Hand-over after the visit to the business-park operator

They want an outdoor security patrol robot: a driverless, four-wheeled vehicle with a car-like body in police livery, which shows a presence at night and sends pictures to the guard room. We expect to build 60 a year. Works cost should stay under 16,000 dollars each, with no more than 50,000 dollars of tooling.

**Site**
- Gates are 900 mm wide. The charging shelters are 1.5 m deep and 1.6 m high.
- It must turn round in one sweep on a 6 m road, and climb and hold on a paved 15 degree ramp.
- It needs 100 mm of ground clearance when standing level.
- Patrol speed is at least 1.4 m/s, for 6 hours a charge.
- Rain and dust: IP55.
- The van's ramp takes 150 kg. The customer adds up to 10 kg of his own equipment later, inside the body.

**What it must see**
- All round at once, day and night.
- A close look at any one spot, in visible light and in heat, from at least 1.1 m up, in any direction and 80 degrees up and down. The aim must hold within 0.2 degrees.
- Their navigation software needs a given 16-line lidar, 103 mm across and 72 mm high, with at least 240 degrees of clear view centred ahead.

**Rough handling**
- 300 N sideways at its highest point and 500 N against its front, 370 mm up, must break nothing.

**Safety and service**
- Emergency stop to ISO 13850, at least 600 mm up.
- A guard must be able to push it away without power.
- The battery is changed on a yard floor, without a lift.

**Dock (exists)**
- Three sprung contacts stand in a vertical row, 22 mm apart, the middle one 280 mm above the floor: plus on top, minus in the middle, a 24 V pilot below. The robot backs on to them.

# The design

## What the ramp and the road ask

I size at the limit: 150 kg plus 10 kg of equipment, 1,570 N. On 15 degrees, with 2% rolling drag, the tyres must push 1,570 × 0.278 = 437 N. On 205 mm tyres that is 90 Nm.

Skid steering is the simplest layout, but turning on the spot drags all four tyres sideways. On a wheel diagonal of 1,131 mm, each side must push 0.8 × 785 × 888 / 1,131 = 493 N. That is 101 Nm on each side, so it needs over twice the drive and scrubs the tyres at every turn. I steer the front wheels and drive the rear ones.

With an 888 mm wheelbase and 20 degrees at the outer wheel, the outer tyre edge runs on 888 / sin 20° + 118 + 80 mm, about 2.79 m. It turns in 5.6 m.

## One motor on the rear axle

Two wheel motors would do without a differential, but need two drivers and two brakes. The cost aim decides for one 800 W motor on a bought 40:1 transaxle. It gives 2.55 × 40 × 0.9 = 92 Nm, just above the 90 needed. At 75 rpm the robot runs at 1.6 m/s. The motor's 4 Nm brake holds 160 Nm at the axle against the ramp's 83 Nm. A red-knobbed lever frees it for pushing, and its switch bars the drive.

The transaxle is bolted to two 31.75 mm square trailing arms, which swing together on two coil-over dampers.

## Steering that stops before it locks up

The front wheels roll freely, so a standing turn mainly twists the contact patches: 0.8 × 392 N × 40 mm is 12.5 Nm a wheel, 25 Nm for both. A 100 W servo with a 100:1 gearbox gives 0.32 × 100 × 0.9 = 29 Nm, and 60 at peak. It turns a central arm with two tie rods. The arm's cross-bar meets the servo's spacers at 22 degrees, before the linkage can go over centre. At 27 degrees the wide-set tyres would pass the shell by only some 3 mm at full bump. The rods are turnbuckles, so toe is set in place.

Each front wheel hangs on two laser-cut S355 wishbones with pressed-in ball joints. Its 392 N act 102 mm outside the upright, and bend the 20 mm stub axle with 40 Nm, which is 51 MPa against 355. The same damper and 18.5 N/mm spring serve all four corners. Travel is 34 mm each way in front and 30 mm behind.

## A welded cage with a stand for the mast

At 60 a year, sawn 25.4 × 3 mm square steel tube and laser-cut plate need only jigs. Four posts carry the mast from the tail rails. Each slanted brace meets its rail within 1 mm of the mast's axis, so the mast's load goes straight down it: 300 N at 1,332 mm is 266 Nm at the rails, 3.8 kN on each rail, and 4.6 kN or 18 MPa in a brace.

The bull bar is 22.2 × 2 mm tube. Pushed with 500 N, each foot bends with 500 × 231 / 2 = 58 Nm, which is 98 MPa against 235.

## The battery leaves through the floor

A battery under the lid would have to be lifted over the body, and would raise the centre of mass. I put the 306 × 218 × 118 mm pack between the axles on an aluminium belly plate, with fuses, contactors and motor drivers. Unscrewed and let down on its glides, the loaded plate stands 145 mm high and slides out under the sill rails at 160. The leads unplug from above.

The pack holds 25.6 × 60 = 1,536 Wh. At an average of 230 W it lasts 6.7 hours.

The body is open below, so the units on this plate are sealed ones. The computer, switch, router and chassis board stand above in a gasketed aluminium box with glands. Two fans draw filtered air through it. The customer's equipment goes on four M5 studs on its lid, which stands on eight pillars. Pressed in flush, the studs leave no hole into the box.

## A body without an expensive mould

An injection mould for a shell 1.2 m long would exceed the whole tooling budget. Hand-laid glass fibre has a cheap mould but takes many hours a shell. I choose rotomoulded PA6, 4 mm thick, for the lower body, and vacuum-formed ABS for deck, canopy and roof. Rotomoulding asks for generous radii. Nylon also swells with damp, so the shell is fixed at the sills and floats at the arches: 19 mm holes round 11 mm bushes leave 4 mm each way.

Cups, sensor pods and the lidar's hood are sintered PA12, which needs no tools. The lidar stands on its own frame posts, and the hood's slot leaves it about 280 degrees. The lid rises 270 mm on two stays, guided clear of lidar and mast, until plungers catch it.

## Eyes that stay and eyes that turn

One turning camera would miss what happens behind it. A ring on the mast therefore holds four fixed cameras at 90 degrees, with infrared lamps between them. Above it a pan-tilt head carries a zoom camera in one pod and a thermal camera in the other, 1.25 m up.

A plain belt drive for the head would need a brake on each axis to hold without current. I use a stepper, a belt and a 50:1 worm stage, the same for both axes. The worm's lead angle is 4.5 degrees, so it holds by itself while friction stays above 0.08. Each axis gives 0.15 × 50 × 0.4 = 3 Nm. The cameras' overhang asks 0.62 kg × 9.81 × 0.052 m = 0.3 Nm of the tilt. Play at the wheel is 0.09 degrees, and two set screws take up wear. A slip hub gives at 7 Nm if someone wrenches the head.

With 300 N at its top, the hollow pan spindle bends with 67 Nm at its shoulder. The 20/14 mm section has 597 mm³, so that is 112 MPa, or 137 with the push at the raised sunshades, against a yield of at least 190 in 303 stainless; the pan nut's preload is still to be added.

## Leads

Power and signals for the head make one slack turn inside the mast and end in a plug under a slip ring, so pan is endless. The pods' leads pass through the hollow tilt shaft. The traction leads cross to the swing arm in a bow.

## Building it

1. Weld and coat the frame; add bull bar, front corners, steering and rear axle.
2. Raise the belly plate from below, then lower the body over the chassis.
3. Fit the electronics box, lidar, lid, wheels and mast.
4. Build the head on the bench and bolt it on last.

## Check against the brief

- **Gate, 900 mm:** met going straight, 860 mm. At full lock the front tyres reach about 960, so it must line up first. Whether their software keeps it within 20 mm a side is to be tested.
- **Shelter:** height met, depth open. Length is 1,352 mm, which leaves 148 for both bumpers and the dock, whose depth the buyer must give; height is 1,332, and about 1,380 as the sunshades swing up.
- **Mass, 150 kg:** a sum over the pieces gives about 134 kg, to be weighed; leads, bumpers and ballast take it to 140, which leaves just the 10 for equipment.
- **6 m road:** met, 5.6 m.
- **Ground clearance:** met, 126 mm under the bull bar's plate; about 90 at full bump.
- **Speed:** met on the level, 1.6 m/s.
- **15 degree ramp:** the rated 92 Nm pass the 90 by only 2%, on a guessed efficiency. The peak of 200 covers a short climb; the motor's heat on the longest ramp must be worked out. Grip is to be tested: the rear tyres carry roughly half the weight and need a friction of about 0.55, and more when it stands nose down. One brake behind an open differential holds only while both tyres grip. So its routes must have it always stand nose up on a ramp, and back down it at a crawl, as the lidar is blind behind; the buyer has yet to agree to that. With the centre of mass at about 410 mm, the rear tyres then carry 0.5 + tan 15° × 410 / 888 = 0.62 of the weight and need a friction of tan 15° / 0.62 = 0.43, to be tested on wet paving.
- **Six hours:** 6.7 by calculation on a new pack; the average load is to be tested. Six hours take 90% of it, so what cold and age cost must be worked out, and may ask for a larger one.
- **IP55:** to be tested.
- **10 kg of equipment:** met; the box lid bears it, on four M5 studs 200 mm apart. With 49 N a side, 66 mm inside the pillars, its 3 mm sheet sees about 10 MPa over a 200 mm width, against 193.
- **All-round view by day and night:** to be tested where the ring cameras' pictures meet.
- **Close look:** aim and height met; endless pan, 92 degrees of tilt each way, lens at 1,257 mm when level and about 1,150 when it looks down. At 80 degrees down it sees only its own body, as 1,150 / tan 80° is 203 mm; the buyer must be asked if that will do.
- **Aim within 0.2 degrees:** 0.09 at a new worm wheel; the whole chain is to be tested.
- **Lidar view:** met, about 280 degrees.
- **300 N at the top:** mast and braces have margin, and so has the spindle before its nut's preload is added; welds and screws are to be tested. On a 612 mm track, with a mast 50 mm taller, a steady push would tip the robot over at 134 × 9.81 × 306 / 1,382 = 291 N, even if it didn't lean. The track is therefore 700 mm. Leaning as far as the front springs allow moves its centre of mass out by 410 × 34 / 350 = 40 mm, which leaves 134 × 9.81 × 310 / 1,332 = 306 N. That is only 2% in hand, on a mass not yet weighed, so ballast must bring the robot to 140 kg and 320 N, to be proved by a pull at the head. At the raised sunshades, 1,380 mm up, even that falls to 308 N, so a shorter mast must be worked out. At 860 mm wide, it has 20 mm a side left in the gate.
- **500 N in front:** the bar has margin; its plate and bolts are to be tested.
- **Emergency stop:** height met, with two buttons on the tail's deck and one on the nose's, their heads about 620 mm up, and one on each flank at 685, so that one is in reach from every side; the stop circuit is to be tested against the standard. Missed at the bumpers: both ends must get a bumper switch in the same circuit; its give must be worked out against the stopping distance, which may cost speed near people.
- **Pushing without power:** the brake's lever frees the wheels, and rolling drag is 0.02 × 1,570 = 31 N; the drag of gearbox and motor isn't shown and must be measured, and turning the dead steering servo is to be tested.
- **Battery change:** the way out is met, 145 mm under 160. Nothing in the model carries the plate, some 18 kg, down its 143 mm drop, so it must get lowering straps.
- **Dock:** order met, and heights as drawn. The 14 mm strips forgive 7 mm, so how far tyres and springs settle must be worked out. The strips lie 80 mm ahead of the rear tyres' hindmost point, and the rear bumper must neither cover them nor trip on the dock, so the contacts' reach is to be tested.
- **Cost and tooling:** not costed; both limits need a priced parts list before release. The single transaxle, rotomoulded and formed shells, sintered fittings and shared worm stage serve them.

Two more points stay open. The tyre runs 118 mm outside the kingpin with nothing to shield the servo, so kerb knocks reach its gearbox: the drive's 437 N against one wheel already ask 52 Nm of its 60 at peak, and a knock at speed asks more. A slipping hub must go between servo and steering arm. At full lock and full bump together, a front tyre clears the shell by only about 10 mm, to be checked on the first shell.

I have yet to draw the ballast, the bumpers, the lowering straps and the steering's slipping hub into the model that follows, and I won't release it without them. With the leads, which the sum leaves out, they may add 150 − 134 − 10 = 6 kg; the ballast is what the others leave of it.

design.py (build123d, millimetres) builds the pieces and their assembly, and ends with product, the parts list, where each made piece names the folder of its shop programs. Its other words: bodies: what moves as one, the first standing still; joins: how the copies of a body hold; joints: a tree, each at 0 in the pose drawn; stops: copies that meet at the end of a range; loops: pins that close a linkage; couples: gears, screws, belts and cables; rolls: how it runs on the floor; springs: their two ends; cables: drawn only; order: each copy with the way it comes from, and how far; show: about six seconds of the product at work; along: threaded on before the wire is fixed; carries: the load of its use; yearly: how many are made in a year; spec: the ratings, loads, sizes and flows of such a product; drives: what moves each axis; tools: tool points with their payload. Part 1 of 6:

FILE: design.py
"""Outdoor security patrol robot. The nose points to -y, its left side to +x."""

from functools import cache
from math import acos, asin, atan2, cos, degrees, dist, hypot, pi, radians, sin, sqrt, tan

from build123d import *
from build123d.topology.shape_core import SkipClean


SIDES = {"left": 1, "right": -1}
X, Y, Z = Vector(1, 0, 0), Vector(0, 1, 0), Vector(0, 0, 1)
CLEAR = {2: 2.4, 3: 3.4, 4: 4.5, 5: 5.5, 6: 6.6, 8: 9, 10: 10.5}  # clearance holes
SUNK_HEAD = 2.24  # ISO 10642 head, in diameters
BOND = 0.12  # glue line
LEAD_IN = 0.5
FOAM_LEFT, RUBBER_LEFT = 0.7, 0.8  # what is left of a gasket's thickness when it is squeezed
# Screws without a lock nut go in with threadlocker.

# Wheels: 16 x 6.5-8 turf tyres on 8-inch rims with the 4 x 110 quad-bike bolt circle
WHEELBASE, TRACK, FRONT_Y = 888, 700, -440
TYRE_R, TYRE_W, CROWN_R, TREAD_DEPTH, TREAD_BLOCKS = 205, 162, 170, 5, 40
RIM_LIP_R, RIM_SEAT_R, RIM_W, RIM_SPOKES = 114, 101.5, 140, 8
RIM_BORE, RIM_FACE, RIM_PAD, WHEEL_PCD = 58, -26, 10, 110
REAR_Y, AXLE_Z, WHEEL_X = FRONT_Y + WHEELBASE, TYRE_R, TRACK / 2
HUB_X, HUB_L, HUB_FLANGE_R, HUB_FLANGE_T = 306, 40, 66, 8
HUB_FACE = WHEEL_X + RIM_FACE - HUB_X
AXLE_D, KEY_W, KEY_L, KEYWAY_TO, END_WASHER_T = 20, 6, 32, 12.8, 4.76  # DIN 6885 key
BEARING_6204, BEARING_6004, BEARING_698 = (20, 28.6, 47, 14), (20, 27, 42, 12), (8, 11.5, 19, 6)  # bore, inner ring, outside, width
HUB_SEAT_R, COVER_SEAT_R = (bearing[2] / 2 - 0.01 for bearing in (BEARING_6204, BEARING_6004))  # N7
PILLOW_SEAT_R = BEARING_698[2] / 2 - 0.006  # M7

# Lower body. A plan is: half width, its y, then (radius, heading reached) of each arc toward the nose and toward the tail.
BELT_Z, CREASE_Z, SILL_Z, CHIN_Z, ARCH_Z, BODY_WALL, BELT_FLANGE = 560, 470, 194, 158, 482, 4, 21
BODY_HALF_W, FLANK_R = 318, 2600
BELT_R, EDGE_R, HOLLOW_R, CORNER_SHARE = 6, 8, 3, 0.75  # a rotational mould fills no sharper edges
NOSE_ARCS, TAIL_ARCS = ((FLANK_R, 8.3), (520, 34), (50, 90)), ((FLANK_R, 8.3), (450, 34), (55, 90))
BODY_PLAN = (BODY_HALF_W, 0, NOSE_ARCS, TAIL_ARCS)
NOSE_L, TAIL_L = (sum(r * (sin(radians(b)) - sin(radians(a))) for (_, a), (r, b) in zip(((0, 0), *arcs), arcs)) for arcs in (NOSE_ARCS, TAIL_ARCS))
NOSE_RAKE = 16
TAIL_RAKE = 8
BROW, BROW_W = [(-596, 559), (-657, 519), (-596, 458)], 148
CHIN, CHIN_W = [(-572, 398), (-599, 314), (-555, 198), (-555, 120), (-490, 120), (-490, 398)], 168
PANEL_X, PANEL_ROOT_X = 340, 290
PANEL = [(-236, 452), (-114, 236), (168, 236), (256, 452)]
PANEL_ROOT = [(-262, 486), (-96, 188), (154, 188), (278, 486)]
# A wheel well is its outline from the side, its outline from the front, and its corner radius.
FRONT_WELL = ([(-800, 0), (-10, 0), (-284, ARCH_Z), (-800, ARCH_Z)], [(74, 0), (500, 0), (500, ARCH_Z), (185, ARCH_Z)], 85)
REAR_WELL = ([(800, 0), (800, ARCH_Z), (306, ARCH_Z), (112, 0)], [(70, 0), (500, 0), (500, ARCH_Z), (168, ARCH_Z)], 70)
FRONT_OPENING, OPENING_R, OPENING_X = [(-492, 100), (-548, 345), (-506, 428), (-410, 428), (-392, 399), (-288, 386), (-235, 290), (-235, 100)], 30, 92
REAR_OPENING = [(372, 140), (372, 415), (516, 415), (516, 140)]
FLOOR_OPENING = [(99, -512), (99, -110), (270, -110), (270, 180), (104, 180), (104, 536)]  # left half

# Fittings on the lower body. A window is the length, height and corner radius of its opening in the shell.
NOSE_WINDOW, NOSE_WINDOW_Z, BROW_WINDOW, BROW_WINDOW_Z = (230, 64, 31), 427, (72, 30, 3.5), 494
BLUE_WINDOW, BLUE_Y, RED_WINDOW, RED_Y, LAMP_Z = (144, 38, 18), -93, (106, 38, 18), 224, 521
PANE_T, PANE_GAP, PANE_INSET, CUP_RIM, CUP_PROUD = 4, 0.3, 2.5, 3.5, 1.6
CUP_PLAY, CUP_WALL, CUP_FLOOR, CUP_DEPTH, CUP_SCREW, CUP_BOSS_H = 0.3, 4.2, 2.5, 27.5, 2.9, 7.5  # the opening is routed dry; damp only widens it, under the rim
CLIP_T, CLIP_W, CLIP_SCREW, CLIP_SCREW_X, CLIP_BEND_X = 0.76, 20, 4.2, -5.5, 3  # x counts from the cup's end
CLIP_SLOPE, CLIP_FREE, CLIP_TOE = 50, 6, 9  # bent 6 degrees further than it sits, it presses with 35 N; 21 to 48 as the wall varies
CAMERA_POCKET, CAMERA_POCKET_DEPTH, DEPTH_LENS = (162, NOSE_WINDOW[1], 9), 44, (0, 12, -7)
STROBE, DEPTH_CAMERA, DROP_SENSOR = (64, 22, 9), (124, 30, 26), (38, 18, 14)
HEADLAMP_X, HEADLAMP_D, HEADLAMP_H = 152, 50, 3
SONAR_W, SONAR_H, SONAR_D, SONAR_PITCH = 52, 28, 16, 23
NOSE_SONAR_X, NOSE_SONAR_Z, NOSE_SONAR_OUT, FLANK_SONAR_Y, FLANK_SONAR_OUT = 144, 464, 14, (-281, 347), 4
TAIL_SONAR_X, SPEAKER_X, SPEAKER_Z, SPEAKER_H = 135, 75, 420, 16
PANEL_NECK, PANEL_HOLE, NECK_L = 22, 22.5, 28  # M22 x 1.5 panel mount
FAN, FAN_L, FAN_HOLE, FAN_SCREWS, LOUVRE_T, TAIL_VENT = 60, 25, 50, 50, 8, (62, 515)
CHARGE_Z, CHARGE_BLOCK, STRIP, STRIP_PITCH, STRIP_SCREWS = 280, (150, 76, 10), (130, 14, 3.04), 22, 110
CHARGE_POST_L, CHARGE_POST_HOLE, TERMINAL_T, TERMINAL_L = 25, 11, 0.8, 16

# Lid: deck, canopy, windscreen and roof panel
LID_WALL, DECK_Z, DECK_INSET, DECK_EDGE_R, DECK_DRAFT = 3, 600, 12, 14, 3
GASKET_T, GASKET_INSET = 10, (8, 20)
DECK_FOOT_Z = BELT_Z + FOAM_LEFT * GASKET_T
EDGE_Z, EDGE_H, EDGE_W = 580, 18, 10
LID_GUIDE_X, LID_GUIDE_INSET, LID_GUIDE = 101, 7, (20, 7)
CANOPY_PLAN = (276, -60, ((1800, 6), (420, 34), (170, 70), (280, 90)), ((2200, 11), (360, 30), (90, 90)))
CANOPY_DRAFT, CANOPY_FOOT_R, CANOPY_FOOT_SINK, CANOPY_EDGE_R, CANOPY_STEP, CANOPY_BEVEL = 20, 30, 5, 20, 5, 40
ROOF_Z, ROOF_CROWN_Y, ROOF_LONG_R, ROOF_CROSS_R, ROOF_T = 766, -240, 3300, 720, 2
ROOF_PLAN = (208, -60, ((1730, 6), (350, 34), (100, 70), (210, 90)), ((3300, 7.2), (86, 90)))
SCREEN_T, SCREEN_Z, SCREEN_END, SCREEN_TOP_SLOPE, SCREEN_END_SLOPE = 2, 625, (-204, 709), 5.5, 62
ANTENNA_Y, ANTENNA_Z, ANTENNA_R, ANTENNA_HOLE = 497, 700, 78, 16.5
LEDGE_W, LEDGE_L, LEDGE_R, LEDGE_DRAFT = 170, 72, 20, 4  # under the antenna
DECK_STOPS, FLANK_STOP = [(112, 542), (-150, 537), (-112, -548)], (-150, 685)  # two upright on the tail and one on the nose (x, y), one on each flank (y, z); over the 600 of ISO 13850

# Lidar and its hood
LIDAR_Y, LIDAR_Z, LIDAR_D, LIDAR_H, LIDAR_BAND, LIDAR_DOWELS = -339, 782, 103, 72, (15, 57), 88.9
HOOD_TOP_Z, HOOD_SLOT_Z, HOOD_WALL = 899, (796, 842), 3
HOOD_ROWS = ((750, 60, 70, -132), (HOOD_TOP_Z, 71, 62, -272))  # height, nose radius, half width of the back, y of the back
HOOD_SCREWS, HOOD_SCREW_D = [(52, -280), (56, -190)], 4.2
HOOD_OPENING, HOOD_OPENING_Y = (140, 226, 20), -286

# Mast and camera ring
MAST_Y, MAST_D, MAST_WALL, MAST_FOOT_Z, MAST_FLARE_Z, RING_Z = 327, 158.75, 3.175, 747, (908, 927), 944
COLLAR_D, COLLAR_Z, COLLAR_T, MAST_GASKET_T = 161, 694, 4, 2
MAST_PCD, MAST_BORE, MAST_FOOT_T, MAST_LAND_R, MAST_GLAND_Y, MAST_DRAIN_X = 124, 90, 9.53, 71, 20, 38
MAST_SEAT_R, MAST_SEAT_L = 76.8, 10  # both ends of the tube are bored
MAST_GAP = 6  # the roof's hole passes the mast's crown and the ring's drum, so the lid slides up the mast for service
RING_D, RING_FLARE_Z, RING_TOP_Z, RING_SCREW_Z = 170, (1028, 1058), 1079, 953
RING_BORE, RING_SEAT_D, RING_SEAT_L = 154, 160, 16
PORT_Z, PORT_D, PORTS = 981, 36, 8
PORT_FLOOR_R, PORT_SADDLE_R, PORT_PIN_Y, PORT_PIN_HOLE, PORT_PIN_DEPTH, PORT_GASKET_T = 80, 73, -14.6, 3.2, 1.8, 1  # the pin's hole is blind
FLANGE_W, FLANGE_R, FLANGE_T, FLANGE_BOLTS = 172, 12, 6.35, 140

# Pan-tilt head
TILT_Z, BARREL_R, BARREL_HALF, NECK_R, SKIRT_Z, SKIRT_H = 1250, 82, 82, 78, 1135, 18
HEAD_WALL, MOUTH_R, COVER_R, COVER_T, COVER_SCREW_R, COVER_BOSS = 6, 69, 77, 6, 72.5, (24.5, 13)
COVER_PAD_R, COVER_PAD_H, PAD_THREAD = 66, 5, (6.5, 8.5)  # a pad for blind threads
BARREL_EDGE_R, COVER_THREAD = 3, (7, 9)  # depths of thread and core hole
BASE_Z, BASE_FLOOR, BASE_SCREW_R, SPINDLE_SCREW_R, SLIP_SCREW_R = RING_TOP_Z + FLANGE_T, 8, 60, 32, 17.5
SHAFT_D, SHAFT_BORE, SHAFT_SHOULDER, SHAFT_FLAT, SHAFT_HALF, TILT_BAR = 20, 12.7, 25, 9.2, 100, 25.4
JOURNAL_R, HUB_BORE_R, SHAFT_FLOAT, SPINDLE_BORE = SHAFT_D / 2 - 0.005, SHAFT_D / 2 + 0.01, 0.2, 14  # the tilt bearings slide on by hand, g6
PAN_SPAN, PAN_NUT = 34, (32, 6)  # between the pan bearings; KM4 nut, M20 x 1
SLIP_RING_L, SLIP_SOCKET_L, SLIP_ROTOR, MAST_PLUG_L = 40, 8, (-20, 7), 26
POD_X, POD_R, POD_W, POD_FRONT, POD_BACK, POD_WALL, POD_PLATE = 129, 52, 90, -101, 105, 3, 3.04
POD_PORT_R, POD_PORT_ANGLES, POD_HUB_SCREW_R, POD_GASKET_T = 46, (60, 120, 240, 300), 18.5, 1
LENS_Z, LENS_D, POD_SEAT_WALL, POD_SEAM_Z, POD_SEAM_R = 7, 46, 2.5, 38, 0.8
BEZEL_W, BEZEL_L, BEZEL_EDGE_R, BEZEL_LEDGE = 6.5, 5, 4, 3
POD_SEAL, BREATHER_Z = (23.2, 2.6), -36  # the seat of a 20 x 2 O-ring
CAMERA, CAMERA_LENS_L, CAMERA_BACK, CAMERA_SCREWS, SLED_T, SLED_W = (50, 90, 54), 17, -7, (-50, -20), 1.9, 36
SLED_FLANGE, SLED_FLANGE_END, LENS_RING, LENS_SEAT_L = 11, 92, 2.5, 10  # the lens rests in a 44 x 2.5 O-ring
SHADE_T, SHADE_R, SHADE_GAP, SHADE_Z, SHADE_WRAP, SHADE_SCREWS = 1.21, 50, 3, (-32, 11), 140, (-32, 54)
SHADE_FRONT, SHADE_BACK, SHADE_RAKE = -81, 110, 20
WIPER_Z, WIPER_PARK, WIPER_HUB_D, WIPER_HUB_Z, WIPER_SET_Z, WIPER_PIN_H = -33, 58, 12, (6, 19), 10, 10
WIPER_W, WIPER_T, WIPER_KNEE, WIPER_EYE_R, WIPER_CURL, WIPER_FREE = 6, 0.38, 9, 1.55, 290, 5  # bent 5 degrees further, the arm presses with 1 N
BLADE_L, BLADE_PRESS, WIPER_SEAL = 48, 0.3, (4.6, 1.3)  # the seat of a 3 x 1 O-ring

# Worm stage, the same for pan and tilt
MODULE, WHEEL_TEETH, WHEEL_FACE, WORM_D, WORM_L, WORM_Z, BACKLASH = 1.25, 50, 10, 16, 20, 30, 0.05  # 0.09 degrees of play
WORM_ANGLE = degrees(asin(MODULE / WORM_D))
WORM_LEAD, WHEEL_D = pi * MODULE / cos(radians(WORM_ANGLE)), MODULE * WHEEL_TEETH / cos(radians(WORM_ANGLE))
WORM_X, WORM_NECK = (WORM_D + WHEEL_D) / 2, 4
SLIP_HUB_D, SLIP_HUB_L, SLIP_SEAT_D, SLIP_THREAD = 45, 33, 35, 33  # slips at 7 Nm, which bends a tooth to 45 MPa
INDEX_Z, INDEX_L, HOME_GAP, HOME_SENSOR = 19.5, 16, 1.5, (28, 17, 17)
TILT_RANGE, STOP_PIN, STOP_PIN_R, STOP_PIN_DEPTH = 92, (6, 24), 28.7, 7
PILLOW_Y, PILLOW_L, PILLOW_W, PILLOW_H, PILLOW_SCREWS, PILLOW_BORE = -22.5, 19.05, 29, 37.7, 22.6, 16.4
THROAT_DEPTH, MESH_SCREW_SPAN, MESH_SCREW_H, MESH_SCREW_L, MESH_TAKE_UP = 0.4, 12, 3.2, 8, 0.6
MOTOR_Y, MOTOR_W, MOTOR_L, MOTOR_HOLES, MOTOR_PILOT, MOTOR_SHAFT = 10, 42.3, 24, 31, 22, 5  # NEMA 17
BELT_PITCH, BELT_L, BELT_W, PULLEY_TEETH, PULLEY_R, PULLEY_HUB_D, PULLEY_L = 2, 120, 6, 20, 6.11, 16, 16  # GT2
BELT_CENTRES = (BELT_L - PULLEY_TEETH * BELT_PITCH) / 2
BRACKET_T, BELT_TAKE_UP, MOTOR_Z, PULLEY_Y = 1.9, 2, WORM_Z + BELT_CENTRES, WORM_L / 2 + WORM_NECK
HEAD_BOARD, HEAD_BOARD_HOLES, BOARD_T, SPACER_H, STANDOFF_L = (96, 84), (86, 40), 1.6, 15, 8
CARRIER_X, CARRIER_T, CARRIER_STEM, CARRIER_FOOT = 40, 2.66, 40, (55, 11)

# Bull bar
BAR_D, BAR_WALL, BAR_BEND_R, RUNG_D, RUNG_Z, RUNG_SHORT = 22.225, 2, 45, 19.05, (205, 295), 7.5
BAR_FOOT, BAR_KNEE_Y, BAR_TOP = (98, 141), -622, (134, -688, 372)
BAR_PLATE_T = 7.94

# Frame of 1-inch square tube
TUBE, TUBE_WALL, TUBE_R, PLATE_T = 25.4, 3, 4, 4.76
PAD_T = 8
LOW_Z, HIGH_Z = SILL_Z - PAD_T - TUBE / 2, 432
LOW_TOP, HIGH_TOP = LOW_Z + TUBE / 2, HIGH_Z + TUBE / 2
RAIL_X, CAGE_X, SILL_X, CROSS_Y = 35, 170, 284, (-93, 163)
BAY_Y, BAY_L = sum(CROSS_Y) / 2, CROSS_Y[1] - CROSS_Y[0]
PIVOT_L, PIVOT_D, BUSH_D, PIVOT_COLLAR_D, BUSH_FLANGE, END_PLAY = 105, 22.225, 18, 14.287, 3, 0.1
SLEEVE_L = PIVOT_L - 2 * (BUSH_FLANGE + END_PLAY)
WELD_PLAY = 0.3
PIVOT_GAP = PIVOT_L + WELD_PLAY
FRAME_NOSE_Y = FRONT_Y - PIVOT_GAP / 2 - PLATE_T
FRONT_RAIL_L, REAR_RAIL_L = CROSS_Y[0] - TUBE / 2 - FRAME_NOSE_Y, 210
BRACE_LEAN, POST_PLATE_T, MAST_PLATE_T = 35, 6.35, 9.53
MAST_PLATE_Z = MAST_FOOT_Z - MAST_GASKET_T - COLLAR_T - MAST_PLATE_T
SILL_SCREWS, BELLY_SILL_SCREWS, SHELF_RAIL_SCREWS, CROSS_SCREW_X = (-80, 0, 80), (-110, 110), (-70, 70), 120
RIVET_NUT_D, RIVET_NUT_L = 9, 15  # M6
BODY_BAR, BODY_BAR_L, LID_POST_X, SETTING_HOLE = 19.05, 522, 252, 8
BAR_SEAT, BAR_SEAT_X = (130, BODY_BAR, 9.53), 57
ARCH_HOLE, ARCH_BUSH_D, ARCH_FLANGE, ARCH_CUSHION_T, ARCH_SQUEEZE = 19, 11, (28, 2), 5, 0.6  # the nylon shell may grow 4 mm at each arch
BODY_BAR_Y = (LIDAR_Y - (TUBE + BODY_BAR) / 2, MAST_Y + RAIL_X + (TUBE + BODY_BAR) / 2)
SHIELD_X, SHIELD_Z, SHIELD_L, SHIELD_T, SHIELD_OFFSET, SHIELD_SCREWS = 122, 290, 170, 1.9, 51, (106, 76)
BODY_BAR_Z, LID_POST_Z = (ARCH_Z + BODY_WALL + k * BODY_BAR for k in (0.5, 1))
INSERT_D, INSERT_L, INSERT_FLANGE = 8, 12, (14, 1.5)  # the flange bears on the body bar, so the screw's preload stays out of the plastic
LID_POSTS, LID_POST_L = [(LID_POST_X, y) for y in BODY_BAR_Y], DECK_Z - LID_WALL - LID_POST_Z - INSERT_FLANGE[1]
STAY_X, STAY_D, STAY_WALL, STAY_Z, STAY_SOCKET_Z, STAY_PAD = CAGE_X + TUBE, 19.05, 2, (290, 716), 680, (60, 100, 12)
STAY_GUIDE_Z, PLUNGER_Z, PLUNGER_PIN, PLUNGER_PITCH, STAY_HOLE, LID_LIFT = (HIGH_Z - TUBE / 2, 672), 640, 5, 1, 6.5, 270
SHEET_T = 3.04
BELLY_Z, SHELF_Z = LOW_Z - TUBE / 2, HIGH_TOP + SHEET_T

# Suspension and steering
PIVOT_X, KINGPIN_X, WISHBONE_T, WISHBONE_W = 65, 232, 7.94, 86
UPRIGHT_W, UPRIGHT_H, BALL_RISE, BALL_D, BALL_SEAT_D = 31.75, 66, 20, 17, 25
WISHBONE_L, BALL_DZ = KINGPIN_X - PIVOT_X, UPRIGHT_H / 2 + BALL_RISE
LUG_L, EYE_W = 26, 20
LUG_GAP = EYE_W + WELD_PLAY
DAMPER_L, DAMPER_TRAVEL, SPRING_TOP, SPRING_L, SPRING_D, SPRING_WIRE = 260, 17.5, 98, 130, 45, 6
SPRING_COILS, SPRING_FREE_L = 12, 152  # 18.5 N/mm, 410 N at ride height
DAMPER_TOP = (RAIL_X + TUBE / 2 + LUG_L, HIGH_Z)
DAMPER_FOOT_Z = AXLE_Z - BALL_DZ + WISHBONE_T / 2 + LUG_L
DAMPER_FOOT = (DAMPER_TOP[0] + sqrt(DAMPER_L**2 - (HIGH_Z - DAMPER_FOOT_Z) ** 2), DAMPER_FOOT_Z)
ARM_X, ARM_TUBE, ARM_WALL, ARM_NOSE, ARM_TAIL, AXLE_BOLTS = 80, 31.75, 2.5, 18, 44, 54
SWING_Y = CROSS_Y[1] + TUBE / 2 + LUG_L
REAR_FOOT_Z = LOW_Z + ARM_TUBE / 2 + LUG_L
REAR_FOOT = (SWING_Y + sqrt(DAMPER_L**2 - (HIGH_Z - REAR_FOOT_Z) ** 2), REAR_FOOT_Z)
AXLE_PAD_T, SLEEVE_HOLE, CRUSH_D, CRUSH_HOLE = 10, 22.5, 15.875, 16
BRAKE_X, ENCODER_R, RELEASE_T, RELEASE_W, RELEASE_R, RELEASE_PIN, RELEASE_SWING = 116, 26, 4, 14, 39, 4, 30
RELEASE_KNOB = (178, 150)  # x, and behind the motor: in the open, between the tail and the left tyre
STEER_L, STEER_IN, STEER_T, STEER_RANGE = 85, 15, 9.53, 22  # 24 degrees at the inner wheel, 20 at the outer
TIE_Y, TIE_Z, TIE_SHANK, TIE_GRIP = FRONT_Y + STEER_L, AXLE_Z + STEER_T / 2 + BALL_RISE, 43, 16
TIE_OUTER_X, TIE_INNER_X = KINGPIN_X - STEER_IN, 20
SERVO_Y, SERVO_Z, SERVO_W, SERVO_PILOT, SERVO_HOLES, SERVO_SHAFT = TIE_Y + STEER_L, 228, 60, 40, 49.5, 14
SERVO_KEY, SERVO_KEY_L, SERVO_KEYWAY_TO, SERVO_STEP_Z, STEER_HUB_D, STEER_HUB_L = 5, 28, 9.3, -5, 28.575, 30
SERVO_FEET, SERVO_SPACER_R, SERVO_SPACER_L = (38, 110), 9.25, SERVO_Z - POST_PLATE_T - LOW_TOP

# Supply and electronics. A unit is its length, width, height and sockets, then where it stands and its turn.
BATTERY, STRAP_T, STRAP_W, STRAP_SCREWS = (306, 218, 118), 1.9, 70, (341, 44)
BATTERY_PAD, POLE_D, POLE_H, EAR_L, EAR_T = (30, 66, 6), 18, 9, 12, 3
# The frame's leads unplug from above, beside the box. On its glides, with room for fingers under it, the loaded belly plate stands 145 high, and slides out under the sill's 160.
GLIDE, GLIDE_SPOTS = (25, 15), (260, 180)
UNITS = {
    "Traction driver": ((110, 80, 50, 7), (226, 80, BELLY_Z), 90),
    "Steering driver": ((60, 70, 36, 5), (226, -34, BELLY_Z), 90),
    "Contactor": ((50, 44, 60, 3), (-246, 111, BELLY_Z), 90),
    "Second contactor": ((50, 44, 60, 3), (-246, 35, BELLY_Z), 90),
    "Main fuse": ((50, 28, 30, 2), (-246, -41, BELLY_Z), 90),
    "Precharge resistor": ((28, 28, 15, 2), (-201, 122, BELLY_Z), 90),
    "Charge relay": ((50, 36, 36, 3), (-201, 57, BELLY_Z), 90),
    "Fuse box": ((72, 40, 36, 6), (-201, -30, BELLY_Z), 90),
    "Computer": ((150, 110, 52, 9), (-64, -15, SHELF_Z), 0),
    "Network switch": ((140, 60, 26, 10), (0, 80, SHELF_Z), 0),
    "Router": ((90, 60, 26, 4), (119, 75, SHELF_Z), 90),
    "Converter": ((110, 60, 30, 9), (-80, -110, SHELF_Z), 0),
    "Safety relay": ((112, 60, 23, 9), (70, -108, SHELF_Z), 0),
    "Navigation unit": ((50, 50, 24, 2), (-119, 81, SHELF_Z), 90),
}
BOX_W, BOX_T, PILLAR_L, PILLAR_SPOT, BOX_LID_W = 310, 1.9, 120, (166, 61), 348
BOX_H = PILLAR_L - FOAM_LEFT * GASKET_T
GLAND_D, GLAND_HOLE, GLAND_PITCH, GLAND_Z, LEAD_D = 25, 25.3, 8, 90, 5  # M25 x 1.5, with a slit insert for four or five leads
GLANDS = {"safety": (-130, -1), "bay": (-88, -1), "nose": (0, -1), "right": (-100, 1), "ring": (-22, 1), "head": (22, 1), "left": (100, 1)}  # x, and the front (-1) or rear wall
FIVE_WAY_GLANDS = ("bay", "right", "head")
BOX_VENT_X, BOX_VENT_Z = 108, {1: 38, -1: 66}  # in low at the right rear, out high at the left front
CHASSIS_BOARD, CHASSIS_BOARD_HOLES, CHASSIS_BOARD_AT = (120, 84), (110, 74), (90, -32)
CHASSIS_PLUGS = {"supply": (-53, -16), "computer": (-53, 16), "left": (26, 36), "right": (26, -36), "bus": (-22, 36), "drop": (-22, -36), "dock": (53, 22), "relay": (53, 10)}
HEAD_PLUGS = {"pan home": (-38, -36), "supply": (-24, -36), "bus": (-10, -36), "zoom link": (2, -36), "thermal link": (15, -36), "pan": (32, -36),
              "tilt": (-32, 36), "wiper": (-18, 36), "zoom": (-4, 36), "thermal": (14, 36), "tilt home": (32, 36)}


# ---------------------------------------------------------------- Features


def at(origin, z=Z, x=None):
    """The place whose z axis, and x axis if given, point that way."""
    return Location(Plane(origin=origin, x_dir=x, z_dir=z))


def circle_of(radius, count, start=0):
    return [(radius * cos(radians(start + 360 * k / count)), radius * sin(radians(start + 360 * k / count))) for k in range(count)]


def corners_of(width, height):
    return [(a * width / 2, b * height / 2) for a in (1, -1) for b in (1, -1)]


def both_sides(points):
    """Points of the left half, then their mirror images in reverse order."""
    return [*points, *((-p[0], *p[1:]) for p in reversed(points))]


def block(xs, ys, zs, mode=Mode.ADD):
    with Locations((min(xs), min(ys), min(zs))):
        Box(*(abs(b - a) for a, b in (xs, ys, zs)), align=Align.MIN, mode=mode)


def rods(diameter, starts, along, length, mode=Mode.ADD):
    with Locations(*(at(start, along) for start in starts)):
        Cylinder(diameter / 2, length, align=(Align.CENTER, Align.CENTER, Align.MIN), mode=mode)


def holes(diameter, starts, along, depth):
    rods(diameter, starts, along, depth, Mode.SUBTRACT)


def sunk_holes(size, mouths, along, depth):
    with Locations(*(at(mouth, -along) for mouth in mouths)):
        CounterSinkHole(CLEAR[size] / 2, SUNK_HEAD * size / 2, depth, 90)


def chamfered(profile):
    """A profile in which a point's third number is the chamfer at that corner."""
    points = []
    for before, point, after in zip([profile[-1], *profile], profile, [*profile[1:], profile[0]]):
        here = Vector(point[:2])
        points += [tuple(here + (Vector(p[:2]) - here).normalized() * point[2])[:2] for p in (before, after)] if len(point) > 2 else [point]
    return points


def turned(profile, mode=Mode.ADD, plane=Plane.XZ):
    """Revolves a profile of (radius, z) about z."""
    with BuildSketch(plane) as section:
        Polygon(chamfered(profile), align=None)
    revolve(section.sketch, Axis.Z, mode=mode)


def ring_profile(bore, outside, length, edge=0.3):
    return [(bore / 2, 0, edge), (outside / 2, 0, edge), (outside / 2, length, edge), (bore / 2, length, edge)]


def hexagon(across, z0, z1, mode=Mode.ADD):
    with BuildSketch(Plane.XY.offset(z0)) as section:
        RegularPolygon(across / 2, 6, major_radius=False)
    extrude(section.sketch, z1 - z0, mode=mode)


def rounded_outline(plane, points, radius):
    with BuildSketch(plane) as sketch:
        Polygon(points, align=None)
        fillet(sketch.vertices(), radius)
    return sketch.sketch


def prism(plane, outline, length):
    """A polygon on a plane, drawn out equally to both sides."""
    with BuildPart() as part:
        with BuildSketch(plane):
            Polygon(outline, align=None)
        extrude(amount=length / 2, both=True)
    return part.part


def folded(path, thickness, ys):
    """Sheet whose middle follows a path of (x, z), bent to an inside radius of 1.5 thicknesses."""
    with BuildSketch(Plane.XZ.offset(-max(ys))) as section:
        with BuildLine():
            FilletPolyline(path, radius=2 * thickness)
        trace(line_width=thickness)
    extrude(section.sketch, abs(ys[1] - ys[0]), dir=-Y)


def plan(half_width, widest_y, front, rear, inset=0):
    """A closed outline of tangent arcs, the same left and right."""
    with BuildSketch() as sketch:
        with BuildLine():
            for way, arcs in ((-1, front), (1, rear)):
                x, y, begun = half_width - inset, widest_y, 0
                for radius, ended in arcs:
                    r = radius - inset
                    cx, cy = x - r * cos(radians(begun)), y - way * r * sin(radians(begun))
                    points = [(cx + r * cos(radians(a)), cy + way * r * sin(radians(a))) for a in (begun, (begun + ended) / 2, ended)]
                    ThreePointArc(points)
                    ThreePointArc([(-u, v) for u, v in points])
                    (x, y), begun = points[-1], ended
                Line((x, y), (-x, y))
        make_face()
    return sketch.sketch


def sharp(solid, low=-1000, high=2000):
    """The edges between two heights at which two faces meet at an angle."""
    faces = {}
    for face in solid.faces():
        for edge in face.edges():
            faces.setdefault(edge, []).append(face)
    return [e for e, pair in faces.items() if len(pair) == 2 and low < (e @ 0.5).Z < high and pair[0].normal_at(e @ 0.5).get_angle(pair[1].normal_at(e @ 0.5)) > 3]


def shrunk(solid, inset):
    return solid.solid().offset_3d([], -inset, kind=Kind.INTERSECTION) if inset else solid


# ---------------------------------------------------------------- Standard parts

SOCKET = {2: 1.5, 3: 2.5, 4: 3, 5: 4, 6: 5, 6.35: 4.76, 8: 6, 10: 8}
SMALL_SOCKET = {2: 1.3, 3: 2, 4: 2.5, 5: 3, 6: 4, 8: 5, 10: 6}
CAP_HEAD = {2: 3.8, 3: 5.5, 4: 7, 5: 8.5, 6: 10, 6.35: 9.5, 8: 13, 10: 16}
BUTTON_HEAD = {3: 5.7, 4: 7.6, 5: 9.5, 6: 10.5, 8: 14, 10: 17.5}
FLATS = {4: 7, 5: 8, 6: 10, 8: 13, 10: 16}
CAPTIVE_WASHER = (18, 1.6)
CLINCH_HOLE = 4.2  # M3
NUT_H, NUT_INSERT = {4: 3.2, 5: 4.7, 8: 6.8, 10: 8.4}, {4: 1.8, 5: 1.5, 8: 2.4, 10: 3}


def shank(d, length):
    return [(0, -length), (d / 2, -length, min(0.12 * d, 0.6))]


def make_cap_screw(d, length):
    with BuildPart() as part:
        turned([*shank(d, length), (d / 2, 0), (CAP_HEAD[d] / 2, 0), (CAP_HEAD[d] / 2, d, d / 10), (0, d)])
        hexagon(SOCKET[d], 0.45 * d, d, Mode.SUBTRACT)
    return part.part


def make_button_screw(d, length):
    r, h = BUTTON_HEAD[d] / 2, 0.55 * d
    with BuildPart() as part:
        turned([*shank(d, length), (d / 2, 0), (r, 0), (r, 0.15 * h), (0.9 * r, 0.4 * h), (0.43 * r, h), (0, h)])
        hexagon(SMALL_SOCKET[d], 0.35 * h, h, Mode.SUBTRACT)
    return part.part


def make_washer_screw(d, length):
    """A button screw with a captive wide washer, which stands on z = 0."""
    across, thickness = CAPTIVE_WASHER
    with BuildPart() as part:
        rods(across, [(0, 0, 0)], Z, thickness)
        add(Pos(Z=thickness) * make_button_screw(d, length))
    return part.part


def make_sunk_screw(d, length):
    r = SUNK_HEAD * d / 2
    with BuildPart() as part:
        turned([*shank(d, length), (d / 2, d / 2 - r), (r, 0), (0, 0)])
        hexagon(SMALL_SOCKET[d], -0.44 * d, 0, Mode.SUBTRACT)
    return part.part


def make_hex_bolt(d, length):
    with BuildPart() as part:
        turned([*shank(d, length), (d / 2, 0), (0, 0)])
        hexagon(FLATS[d], 0, 0.66 * d)
    return part.part


def make_set_screw(d, length):
    with BuildPart() as part:
        turned([*shank(d, length), (d / 2, 0), (0, 0)])
        hexagon(d / 2, -0.45 * d, 0, Mode.SUBTRACT)
    return part.part


def make_tapping_screw(d, length):
    with BuildPart() as part:
        turned([(0, -length), (d / 10, -length), (d / 2, 0.8 * d - length), (d / 2, 0), (0.95 * d, 0), (0.95 * d, 0.83 * d, 0.3 * d), (0, 0.83 * d)])
        with Locations((0, 0, 0.83 * d)), PolarLocations(0, 2, 0, 180):
            Box(d, d / 5, 0.8 * d, mode=Mode.SUBTRACT)
    return part.part


def make_nut(d, height=None, insert=False):
    height = height or NUT_H[d]
    with BuildPart() as part:
        hexagon(FLATS[d], 0, height)
        if insert:
            turned([(0, height), (0.47 * FLATS[d], height), (0.4 * FLATS[d], height + NUT_INSERT[d]), (0, height + NUT_INSERT[d])])
        holes(d, [(0, 0, 0)], Z, 2 * d)
    return part.part


def make_wheel_nut():
    with BuildPart() as part:
        hexagon(15, 0, 10)
        turned([(0, 0), (10.9, 0), (10.9, 1.5), (7, 3.2), (0, 3.2)])
        holes(10, [(0, 0, 0)], Z, 10)
    return part.part


def make_ring(bore, outside, width):
    """A washer, spacer, tube or coil spring."""
    with BuildPart() as part:
        rods(outside, [(0, 0, 0)], Z, width)
        holes(bore, [(0, 0, 0)], Z, width)
    return part.part


def make_bearing_ring(bore, outside, width):
    with BuildPart() as part:
        turned(ring_profile(bore, outside, width, 0.6))
    return part.part


def make_seal(shaft, seat, width=5):
    bore, outside = shaft - 0.4, seat + 0.2
    with BuildPart() as part:
        turned([(bore / 2, 0), (outside / 2, 0), (outside / 2, width), (outside / 2 - 1.5, width), (outside / 2 - 1.5, 1.5), (bore / 2 + 1.5, 1.5), (bore / 2 + 1.5, width - 1), (bore / 2, width - 1)])
    return part.part


def make_key(width, length):
    with BuildPart() as part:
        with BuildSketch(Plane.YZ):
            SlotOverall(length, width, rotation=90)
        extrude(amount=width)
    return part.part


def make_pan_nut():
    across, height = PAN_NUT
    with BuildPart() as part:
        turned([(SHAFT_D / 2, 0), (across / 2, 0, 1.5), (across / 2, height, 0.3), (SHAFT_D / 2, height)])
        with PolarLocations(across / 2, 4):
            Box(4, 4, 2 * height, mode=Mode.SUBTRACT)
    return part.part


def make_dowel(d, length):
    with BuildPart() as part:
        turned([(0, 0), (d / 2, 0, d / 10), (d / 2, length, d / 10), (0, length)])
    return part.part


def make_stud(d, length):
    with BuildPart() as part:
        turned([(0, 0), (d / 2, 0), (d / 2, length, 0.12 * d), (0, length)])
    return part.part


def make_insert():
    """Its flange stands on z = 0. The body is drawn at the size of its hole; its knurls, 0.7 larger, melt into the wall"""
    across, thickness = INSERT_FLANGE
    with BuildPart() as part:
        turned([(3, thickness), (across / 2, thickness), (across / 2, 0), (INSERT_D / 2, 0), (INSERT_D / 2, -INSERT_L), (3, -INSERT_L)])
    return part.part


def make_o_ring(bore, cord):
    with BuildPart() as part:
        Torus((bore + cord) / 2, cord / 2)
    return part.part


def make_clinch_nut():
    with BuildPart() as part:
        turned([(1.5, -0.9), (CLINCH_HOLE / 2, -0.9), (CLINCH_HOLE / 2, 0), (3.15, 0), (3.15, 1.5), (1.5, 1.5)])
    return part.part


def make_rivet_nut():
    # Its flush head, and the bulge that it is set to behind the tube's wall, are left out
    with BuildPart() as part:
        turned([(3.5, 0), (RIVET_NUT_D / 2 + 0.02, 0), (RIVET_NUT_D / 2 + 0.02, -RIVET_NUT_L, LEAD_IN), (3, -RIVET_NUT_L), (3, -7), (3.5, -7)])
    return part.part


def make_pillar(d, across, length, depth):
    with BuildPart() as part:
        hexagon(across, 0, length)
        holes(d, [(0, 0, 0), (0, 0, length - depth)], Z, depth)
    return part.part


def gland_ways(five):
    """Right and left, the upper before the lower; a fifth lies on top."""
    return [circle_of(GLAND_PITCH / sqrt(2), 5, 90)[k] for k in (4, 3, 1, 2, 0)] if five else corners_of(GLAND_PITCH, GLAND_PITCH)


def make_gland(five=False):
    with BuildPart() as part:
        turned([*shank(GLAND_D, 16), (GLAND_D / 2, 8), (14, 8), (14, 24, 3), (0, 24)])
        for low, high in ((0, 5), (8, 17)):
            hexagon(29, low, high)
        holes(LEAD_D, [(x, y, -16) for x, y in gland_ways(five)], Z, 40)
    return part.part


# ---------------------------------------------------------------- Lower body and its fittings
# A fitting's place lies on the outer skin, with z outward and x level.


def on_skin(point, outward):
    return at(point, outward, Z.cross(Vector(outward)))


def on_flank(side, y):
    a = asin(y / FLANK_R)
    return on_skin((side * (BODY_HALF_W - FLANK_R * (1 - cos(a))), y, LAMP_Z), (side * cos(a), sin(a), 0))


def on_end(way, x, z):
    """On the nose (way -1) or the tail (way 1)."""
    length, rake = (TAIL_L, TAIL_RAKE) if way > 0 else (NOSE_L, NOSE_RAKE)
    a = radians(rake) * (z < CREASE_Z)
    return on_skin((x, way * (length - (CREASE_Z - z) * tan(a)), z), (0, way * cos(a), -sin(a)))


NOSE_WINDOW_AT = [on_end(-1, 0, NOSE_WINDOW_Z)]
BROW_WINDOW_AT = [on_skin((0, BROW[1][0] + BROW[1][1] - BROW_WINDOW_Z, BROW_WINDOW_Z), (0, -1, -1))]
BLUE_AT, RED_AT = ([on_flank(s, y) for s in SIDES.values()] for y in (BLUE_Y, RED_Y))
FLANK_WINDOWS = [(window, [on_skin(p.position, (p.position.X, 0, 0)) for p in places]) for window, places in ((BLUE_WINDOW, BLUE_AT), (RED_WINDOW, RED_AT))]
WINDOWS = [(NOSE_WINDOW, NOSE_WINDOW_AT), (BROW_WINDOW, BROW_WINDOW_AT), *FLANK_WINDOWS]
HEADLAMP_AT = [on_end(-1, s * HEADLAMP_X, LAMP_Z) for s in SIDES.values()]
SPEAKER_AT = [on_end(1, s * SPEAKER_X, SPEAKER_Z) for s in SIDES.values()]
ISOLATOR_AT, TAIL_VENT_AT = on_end(1, 0, LAMP_Z), [on_end(1, s * TAIL_VENT[0], TAIL_VENT[1]) for s in SIDES.values()]
FAN_CORNERS = corners_of(FAN_SCREWS, FAN_SCREWS)
NOSE_SONAR_AT = [on_skin((s * NOSE_SONAR_X, -NOSE_L, NOSE_SONAR_Z), -Y) for s in SIDES.values()]
FLAT_SONAR_AT = [p for s in SIDES.values() for p in (*(on_flank(s, y) for y in FLANK_SONAR_Y), on_end(1, s * TAIL_SONAR_X, LAMP_Z))]
SONAR_EYES = [(s * SONAR_PITCH / 2, 0) for s in SIDES.values()]
CHARGE_AT = on_end(1, 0, CHARGE_Z)
STRIP_ROWS = [k * STRIP_PITCH for k in (1, 0, -1)]
STRIP_HOLES = [(s * STRIP_SCREWS / 2, y) for y in STRIP_ROWS for s in SIDES.values()]
SILL_SCREW_AT = [(s * SILL_X, BAY_Y + y) for s in SIDES.values() for y in SILL_SCREWS]
BODY_HOLES = [
    *((FAN_HOLE, p) for p in TAIL_VENT_AT),
    *((CLEAR[4], p * Pos(corner)) for p in TAIL_VENT_AT for corner in FAN_CORNERS),
    *((PANEL_HOLE, p) for p in (*HEADLAMP_AT, *SPEAKER_AT, ISOLATOR_AT)),
    *((SONAR_D + 1, p * Pos(eye)) for p in NOSE_SONAR_AT + FLAT_SONAR_AT for eye in SONAR_EYES),
    *((CLEAR[4], CHARGE_AT * Pos(hole)) for hole in STRIP_HOLES),
    *((CHARGE_POST_HOLE, CHARGE_AT * Pos(0, y)) for y in STRIP_ROWS),
    *((SETTING_HOLE, at((x, y, SILL_Z), -Z)) for x, y in SILL_SCREW_AT),
    *((ARCH_HOLE, at((x, y, ARCH_Z), -Z)) for x, y in both_sides(LID_POSTS)),
]


def swelling(solid, inset):
    """A faceted swelling of the lower body, with its edges rounded."""
    with BuildPart() as part:
        add(shrunk(solid, inset))
        if hollow := [e for e in part.edges() if e.is_interior]:
            fillet(hollow, HOLLOW_R + inset)
        fillet(sharp(part.part), EDGE_R - CORNER_SHARE * inset)
    return part.part


def side_panel():
    with BuildPart() as part:
        for x, outline in ((PANEL_X, PANEL), (PANEL_ROOT_X, PANEL_ROOT)):
            with BuildSketch(Plane.YZ.offset(x)):
                Polygon(outline, align=None)
        loft(ruled=True)
    return part.part


def wheel_well(side_view, front_view, radius, inset):
    with BuildPart() as part:
        add(shrunk(prism(Plane.YZ, side_view, 1400) & prism(Plane.XZ, front_view, 2400), -inset))
        fillet([e for e in part.edges() if e.center().X < 480 and abs(e.center().Y) < 780 and e.center().Z > 20], radius + inset)
    return part.part


@cache
def body_form(inset=0):
    """The closed shape that leaves the rotational mould or, with an inset, the room in it; the wall thickens in the corners."""
    nose, tail = tan(radians(NOSE_RAKE)), tan(radians(TAIL_RAKE))
    raked = [*((-NOSE_L - h * nose, CREASE_Z + h) for h in (130, -330)), *((TAIL_L + h * tail, CREASE_Z + h) for h in (-330, 130))]
    span = (CHIN_Z - 10, BELT_Z + 20)
    panel = swelling(side_panel(), inset)
    swellings = (swelling(prism(Plane.YZ, BROW, BROW_W), inset), swelling(prism(Plane.YZ, CHIN, CHIN_W), inset), [panel, panel.mirror(Plane.YZ)])
    with BuildPart() as part:
        extrude(plan(*BODY_PLAN, inset), ROOF_Z, dir=Z)
        add(shrunk(prism(Plane.YZ, raked, 800), inset), mode=Mode.INTERSECT)
        fillet(sharp(part.part, *span), 3 * EDGE_R - inset)
        for well in (wheel_well(*FRONT_WELL, inset), wheel_well(*REAR_WELL, inset)):
            add([well, well.mirror(Plane.YZ)], mode=Mode.SUBTRACT)
        fillet(sharp(part.part, *span), EDGE_R - CORNER_SHARE * inset)
        for solid in swellings:
            add(solid)
            fillet(sharp(part.part, *span), HOLLOW_R + inset)
        with BuildSketch(Plane.YZ):
            Polygon((-800, BELT_Z - inset), (-800, CHIN_Z + inset), (FRONT_Y, CHIN_Z + inset), (-280, SILL_Z + inset), (800, SILL_Z + inset), (800, BELT_Z - inset), align=None)
            fillet(vertices().filter_by_position(Axis.X, -500, 0), 100)
        extrude(amount=400, both=True, mode=Mode.INTERSECT)
        fillet(sharp(part.part), BELT_R - CORNER_SHARE * inset)
    return part.part


def floor_opening():
    return rounded_outline(Plane.XY, both_sides(FLOOR_OPENING), 12)


def wheel_openings():
    return [rounded_outline(Plane.YZ, outline, OPENING_R) for outline in (FRONT_OPENING, REAR_OPENING)]


def window_outline(window, grow=0):
    with BuildSketch() as sketch:
        RectangleRounded(window[0] + 2 * grow, window[1] + 2 * grow, max(window[2] + grow, 1))
    return sketch.sketch


def make_lower_body():
    with BuildPart() as openings:
        extrude(Pos(Z=BELT_Z) * plan(*BODY_PLAN, BELT_FLANGE), BODY_WALL + 1, both=True)
        extrude(floor_opening(), SILL_Z + BODY_WALL + 1, dir=Z)
        for side in SIDES.values():
            for opening in wheel_openings():
                extrude(Pos(X=side * OPENING_X) * opening, 100, dir=X * side)
        extrude([(place * window_outline(window)).face() for window, places in WINDOWS for place in places], 3 * BODY_WALL, both=True)
    drilled = [place * Pos(Z=-2.5 * BODY_WALL) * Solid.make_cylinder(d / 2, 5 * BODY_WALL) for d, place in BODY_HOLES]
    outside, inside = body_form(), body_form(BODY_WALL)
    with BuildPart() as part, SkipClean():
        add(outside, clean=False)
        add([inside, openings.part, *drilled], mode=Mode.SUBTRACT, clean=False)
    return part.part


def make_pane(window):
    with BuildPart() as part:
        extrude(window_outline(window, -PANE_INSET - PANE_GAP), PANE_T)
    return part.part


def module_screws(module):
    return [(s * (module[0] / 2 + 5), 0) for s in SIDES.values()]


# Where the back of a lamp or sensor lies in its cup. The depth camera stands level and high in its window, so that its 58 degrees pass over the bull bar.
MODULE_AT = Pos(Z=CUP_FLOOR + CUP_BOSS_H - CUP_DEPTH)
DEPTH_CAMERA_AT = Pos(DEPTH_LENS) * Rot(X=-NOSE_RAKE) * Pos(Z=-DEPTH_CAMERA[2])

CLIP_R, CLIP_WAY, CLIP_BEND = 4.5 * CLIP_T, X.rotate(Axis.Z, CLIP_SLOPE), Vector(CLIP_BEND_X, -CLIP_T / 2)
CLIP_KNEE = CLIP_BEND + CLIP_WAY * ((CUP_DEPTH - BODY_WALL + CLIP_R * (CLIP_WAY.X + CLIP_WAY.Y - 1)) / CLIP_WAY.Y)
CUP_CLIP = [Vector(CLIP_SCREW_X - 10, -CLIP_T / 2), CLIP_BEND, CLIP_KNEE, CLIP_KNEE + CLIP_WAY.cross(Z) * CLIP_TOE]


def clip_seats(window, curved):
    """The two ends of a cup's back. On a flank it lies deeper, as the skin falls away under the clips."""
    end = window[0] / 2 - CUP_PLAY
    return [at((s * end, 0, -CUP_DEPTH - curved * (end + CLIP_KNEE.X) ** 2 / (2 * FLANK_R)), Z, X * s) for s in SIDES.values()]


def make_cup(window, module, seat=MODULE_AT, curved=False, pockets=()):
    """It carries a pane and a lamp or sensor. It goes in from outside, and two clips draw its rim on to the moulded skin, in a film of butyl that lets it slide."""
    ends = clip_seats(window, curved)
    rooms = [(window, -ends[0].position.Z), *pockets]
    aim, bosses = seat.z_axis.direction, [(seat * Pos(p)).position for p in module_screws(module)]
    with BuildPart() as part:
        extrude(Pos(Z=CUP_PROUD) * window_outline(window, CUP_RIM), -PANE_T if curved else -CUP_PROUD)
        fillet(part.edges().group_by(Axis.Z)[-1], 1)
        if curved:
            with Locations(at((0, 0, -FLANK_R), Y, X)):
                Cylinder(FLANK_R, 200, mode=Mode.SUBTRACT)
        for outline, depth in rooms:
            extrude(Pos(Z=-depth) * window_outline(outline, -CUP_PLAY), depth + CUP_PROUD)
        for outline, depth in rooms:
            extrude(Pos(Z=CUP_FLOOR - depth) * window_outline(outline, -CUP_PLAY - CUP_WALL), depth, mode=Mode.SUBTRACT)
        extrude(Pos(Z=CUP_PROUD) * window_outline(window, -PANE_INSET), -PANE_T - BOND, mode=Mode.SUBTRACT)
        rods(8, bosses, -aim, (seat.position.Z + rooms[-1][1] - CUP_FLOOR / 2) / aim.Z)
        screws = [(end * Pos(X=CLIP_SCREW_X)).position for end in ends]
        rods(10, screws, Z, CUP_FLOOR + CUP_BOSS_H - 0.5)
        with Locations(*(end * Pos(CLIP_SCREW_X - 4, s * (CLIP_W / 2 + 1.3)) for end in ends for s in SIDES.values())):
            Box(10, 2, 3)
        holes(0.8 * CLIP_SCREW, screws, Z, CUP_FLOOR + CUP_BOSS_H)
        holes(0.8 * CUP_SCREW, bosses, -aim, CUP_BOSS_H + 1)
        holes(10, [seat.position], -aim, CUP_DEPTH)
    return part.part


def make_cup_clip():
    """A leaf spring, screwed home between two ribs on a cup's back; its round knee presses on the shell's inner face, whatever the wall's thickness."""
    with BuildPart() as part:
        with BuildSketch(Plane.XZ):
            with BuildLine():
                FilletPolyline(CUP_CLIP, radius=CLIP_R)
            trace(line_width=CLIP_T)
        extrude(amount=CLIP_W / 2, both=True)
        holes(CLEAR[4], [(CLIP_SCREW_X, 0)], -Z, CLIP_T)
    return part.part


def make_module(module, eyes):
    """A bought lamp or sensor, with its row of lenses, two ears and a plug behind."""
    length, width, height = module
    with BuildPart() as part:
        with BuildSketch():
            RectangleRounded(length, width, 4)
        extrude(amount=height - 2)
        with BuildSketch():
            SlotOverall(length + 18, 8)
        extrude(amount=2)
        rods(min(width - 8, length / eyes - 2), [((k - (eyes - 1) / 2) * length / eyes, 0, 0) for k in range(eyes)], Z, height)
        rods(7, [(0, 0, 0)], -Z, 6)
        holes(3.2, module_screws(module), Z, 2)
    return part.part


def make_round_fitting(speaker=False):
    """An opal headlamp, or a speaker of the same diameter, on a threaded neck."""
    height = SPEAKER_H if speaker else HEADLAMP_H
    with BuildPart() as part:
        turned([*shank(PANEL_NECK, NECK_L), (PANEL_NECK / 2, 0), (HEADLAMP_D / 2, 0), (HEADLAMP_D / 2, height, 1.5), (0, height)])
        if speaker:
            holes(4, [(x, y, height) for x, y in [(0, 0), *circle_of(9, 6), *circle_of(18, 12)]], -Z, 2)
    return part.part


def make_fan():
    # Its blades stand as flat vanes
    with BuildPart() as part:
        with BuildSketch():
            RectangleRounded(FAN, FAN, 4)
            Circle(FAN / 2 - 2, mode=Mode.SUBTRACT)
            Circle(13)
            with PolarLocations(20, 5):
                Rectangle(17, 2)
        extrude(amount=FAN_L)
        holes(CLEAR[4], FAN_CORNERS, Z, FAN_L)
    return part.part


def make_louvre():
    """Its slots slope down and out, in front of a filter mat."""
    with BuildPart() as part:
        with BuildSketch():
            RectangleRounded(FAN + 2, FAN + 2, 4)
        extrude(amount=LOUVRE_T)
        with Locations(*(Pos(0, 7 * k, LOUVRE_T / 2) * Rot(X=30) for k in (-2.5, -1.5, -0.5, 0.5, 1.5, 2.5))):
            Box(40, 4.8, 3 * LOUVRE_T, mode=Mode.SUBTRACT)
        holes(CLEAR[4], FAN_CORNERS, Z, LOUVRE_T)
    return part.part


def make_sonar_pod(nose=False):
    out = NOSE_SONAR_OUT if nose else FLANK_SONAR_OUT
    with BuildPart() as part:
        with BuildSketch(Plane.XY.offset(out)):
            RectangleRounded(SONAR_W, SONAR_H, 3)
        extrude(amount=-out - 8 if nose else BOND - out)
        fillet(part.edges().group_by(Axis.Z)[-1], 1.5)
        if nose:
            crease = CREASE_Z - NOSE_SONAR_Z
            add(prism(Plane.YZ, [(30, BOND), (crease, BOND), (crease - 40, BOND - 40 * tan(radians(NOSE_RAKE))), (30, -30)], 2 * SONAR_W), mode=Mode.SUBTRACT)
        with Locations(*((x, y, out) for x, y in SONAR_EYES)):
            CounterSinkHole(SONAR_D / 2 + BOND, SONAR_D / 2 + 1.5, 30, 90)
    return part.part


def make_sonar():
    """Twin ultrasonic sensor, with its faces at z = 0."""
    with BuildPart() as part:
        rods(SONAR_D, SONAR_EYES, -Z, 25)
        block((-22, 22), (-10, 10), (-25, -35))
    return part.part


def make_panel_switch(stop):
    """The stop button with its mushroom, or the battery isolator with its key; 22 mm panel mount."""
    with BuildPart() as part:
        rods(PANEL_NECK, [(0, 0, 0)], -Z, 40)
        rods(32, [(0, 0, 0)], Z, 6)
        if stop:
            turned([(0, 6), (9, 6), (9, 14), (20, 14), (20, 24, 4), (0, 26)])
        else:
            block((-4, 4), (-18, 18), (6, 24))
            fillet(part.edges().group_by(Axis.Z)[-1], 3)
    return part.part


def make_panel_nut(thread, across):
    with BuildPart() as part:
        hexagon(across, 0, 5)
        holes(thread, [(0, 0, 0)], Z, 5)
    return part.part


def make_charge_block():
    length, height, depth = CHARGE_BLOCK
    with BuildPart() as part:
        with BuildSketch():
            RectangleRounded(length, height, 8)
        extrude(amount=depth)
        chamfer(part.edges().group_by(Axis.Z)[-1], 3)
        with BuildSketch(Plane.XY.offset(depth)), Locations(*((0, y) for y in STRIP_ROWS)):
            SlotOverall(STRIP[0] + 0.8, STRIP[1] + 0.8)
        extrude(amount=-2, mode=Mode.SUBTRACT)
        holes(CLEAR[4], STRIP_HOLES, Z, depth)
        holes(CHARGE_POST_HOLE, [(0, y) for y in STRIP_ROWS], Z, depth)
    return part.part


def make_charge_strip():
    """The outer screws fix it; the middle one draws a brass post against its back, which carries the current."""
    with BuildPart() as part:
        with BuildSketch():
            SlotOverall(*STRIP[:2])
        extrude(amount=STRIP[2])
        sunk_holes(4, [(k * STRIP_SCREWS / 2, 0, STRIP[2]) for k in (1, 0, -1)], -Z, STRIP[2])
    return part.part


def make_ring_terminal():
    with BuildPart() as part:
        with BuildSketch():
            Circle(4.25)
            Rectangle(TERMINAL_L, 4, align=(Align.MIN, Align.CENTER))
            Circle(2.15, mode=Mode.SUBTRACT)
        extrude(amount=TERMINAL_T)
        rods(5.5, [(TERMINAL_L, 0, 3)], -X, 8)
    return part.part


def make_sill_pad():
    with BuildPart() as part:
        with BuildSketch(), Locations((8, 0)):
            RectangleRounded(TUBE + 18, BAY_L + TUBE, 4)
        extrude(amount=PAD_T)
        holes(SETTING_HOLE, [(0, y) for y in SILL_SCREWS], Z, PAD_T)
    return part.part


# The lid's screws clamp bush, body bar and lid post; the shell's arch floats on a cushion round the bush.

ARCH_BUSH_L = BODY_WALL + ARCH_CUSHION_T - ARCH_SQUEEZE
ARCH_BUSH = [(3.2, -ARCH_FLANGE[1]), (ARCH_FLANGE[0] / 2, -ARCH_FLANGE[1], LEAD_IN), (ARCH_FLANGE[0] / 2, 0), (ARCH_BUSH_D / 2, 0), (ARCH_BUSH_D / 2, ARCH_BUSH_L, 0.2), (3.2, ARCH_BUSH_L)]


def make_arch_bush():
    with BuildPart() as part:
        turned(ARCH_BUSH)
    return part.part


def make_arch_cushion():
    return make_ring(ARCH_BUSH_D + 0.4, ARCH_FLANGE[0], ARCH_CUSHION_T)


# ---------------------------------------------------------------- Lid

LID_GUIDE_AT = [Pos(s * LID_GUIDE_X, LID_GUIDE_INSET - NOSE_L) for s in SIDES.values()]


def make_lid_gasket():
    with BuildPart() as part:
        extrude(plan(*BODY_PLAN, GASKET_INSET[0]), GASKET_T, dir=Z)
        extrude(plan(*BODY_PLAN, GASKET_INSET[1]), GASKET_T, dir=Z, mode=Mode.SUBTRACT)
        with Locations(*LID_GUIDE_AT):
            Box(*LID_GUIDE, 2 * GASKET_T, mode=Mode.SUBTRACT)
    return part.part


def make_lid_guide():
    with BuildPart() as part:
        with BuildSketch(Plane.XY.offset(2)):
            SlotOverall(*LID_GUIDE)
        extrude(amount=4, both=True)
        rods(7, [(s * 6, 0, 0) for s in SIDES.values()], Z, 10)
        extrude(rounded_outline(Plane.YZ, [(-LID_GUIDE_INSET, 0), (20, 0), (20, -20), (-LID_GUIDE_INSET, -20)], BELT_R), 20, both=True, mode=Mode.SUBTRACT)
        chamfer(part.edges().group_by(Axis.Z)[-1], 1)
    return part.part


def make_lid_post():
    """Its broad head is bonded under the deck; its foot takes a flanged brass insert."""
    with BuildPart() as part:
        rods(17, [(0, 0, 0)], Z, LID_POST_L - 1)
        with BuildSketch(Plane.XY.offset(LID_POST_L)), Locations((-4, 0)):
            SlotOverall(56, 26, rotation=90)
        extrude(amount=-7)
        holes(INSERT_D, [(0, 0, 0)], Z, INSERT_L + 2)
    return part.part


def drafted(outline, inset, draft, datum, heights):
    """Walls that lean in from an outline at the datum height."""
    loft([Pos(Z=z) * plan(*outline, inset + (z - datum) * tan(radians(draft))) for z in heights], ruled=True)
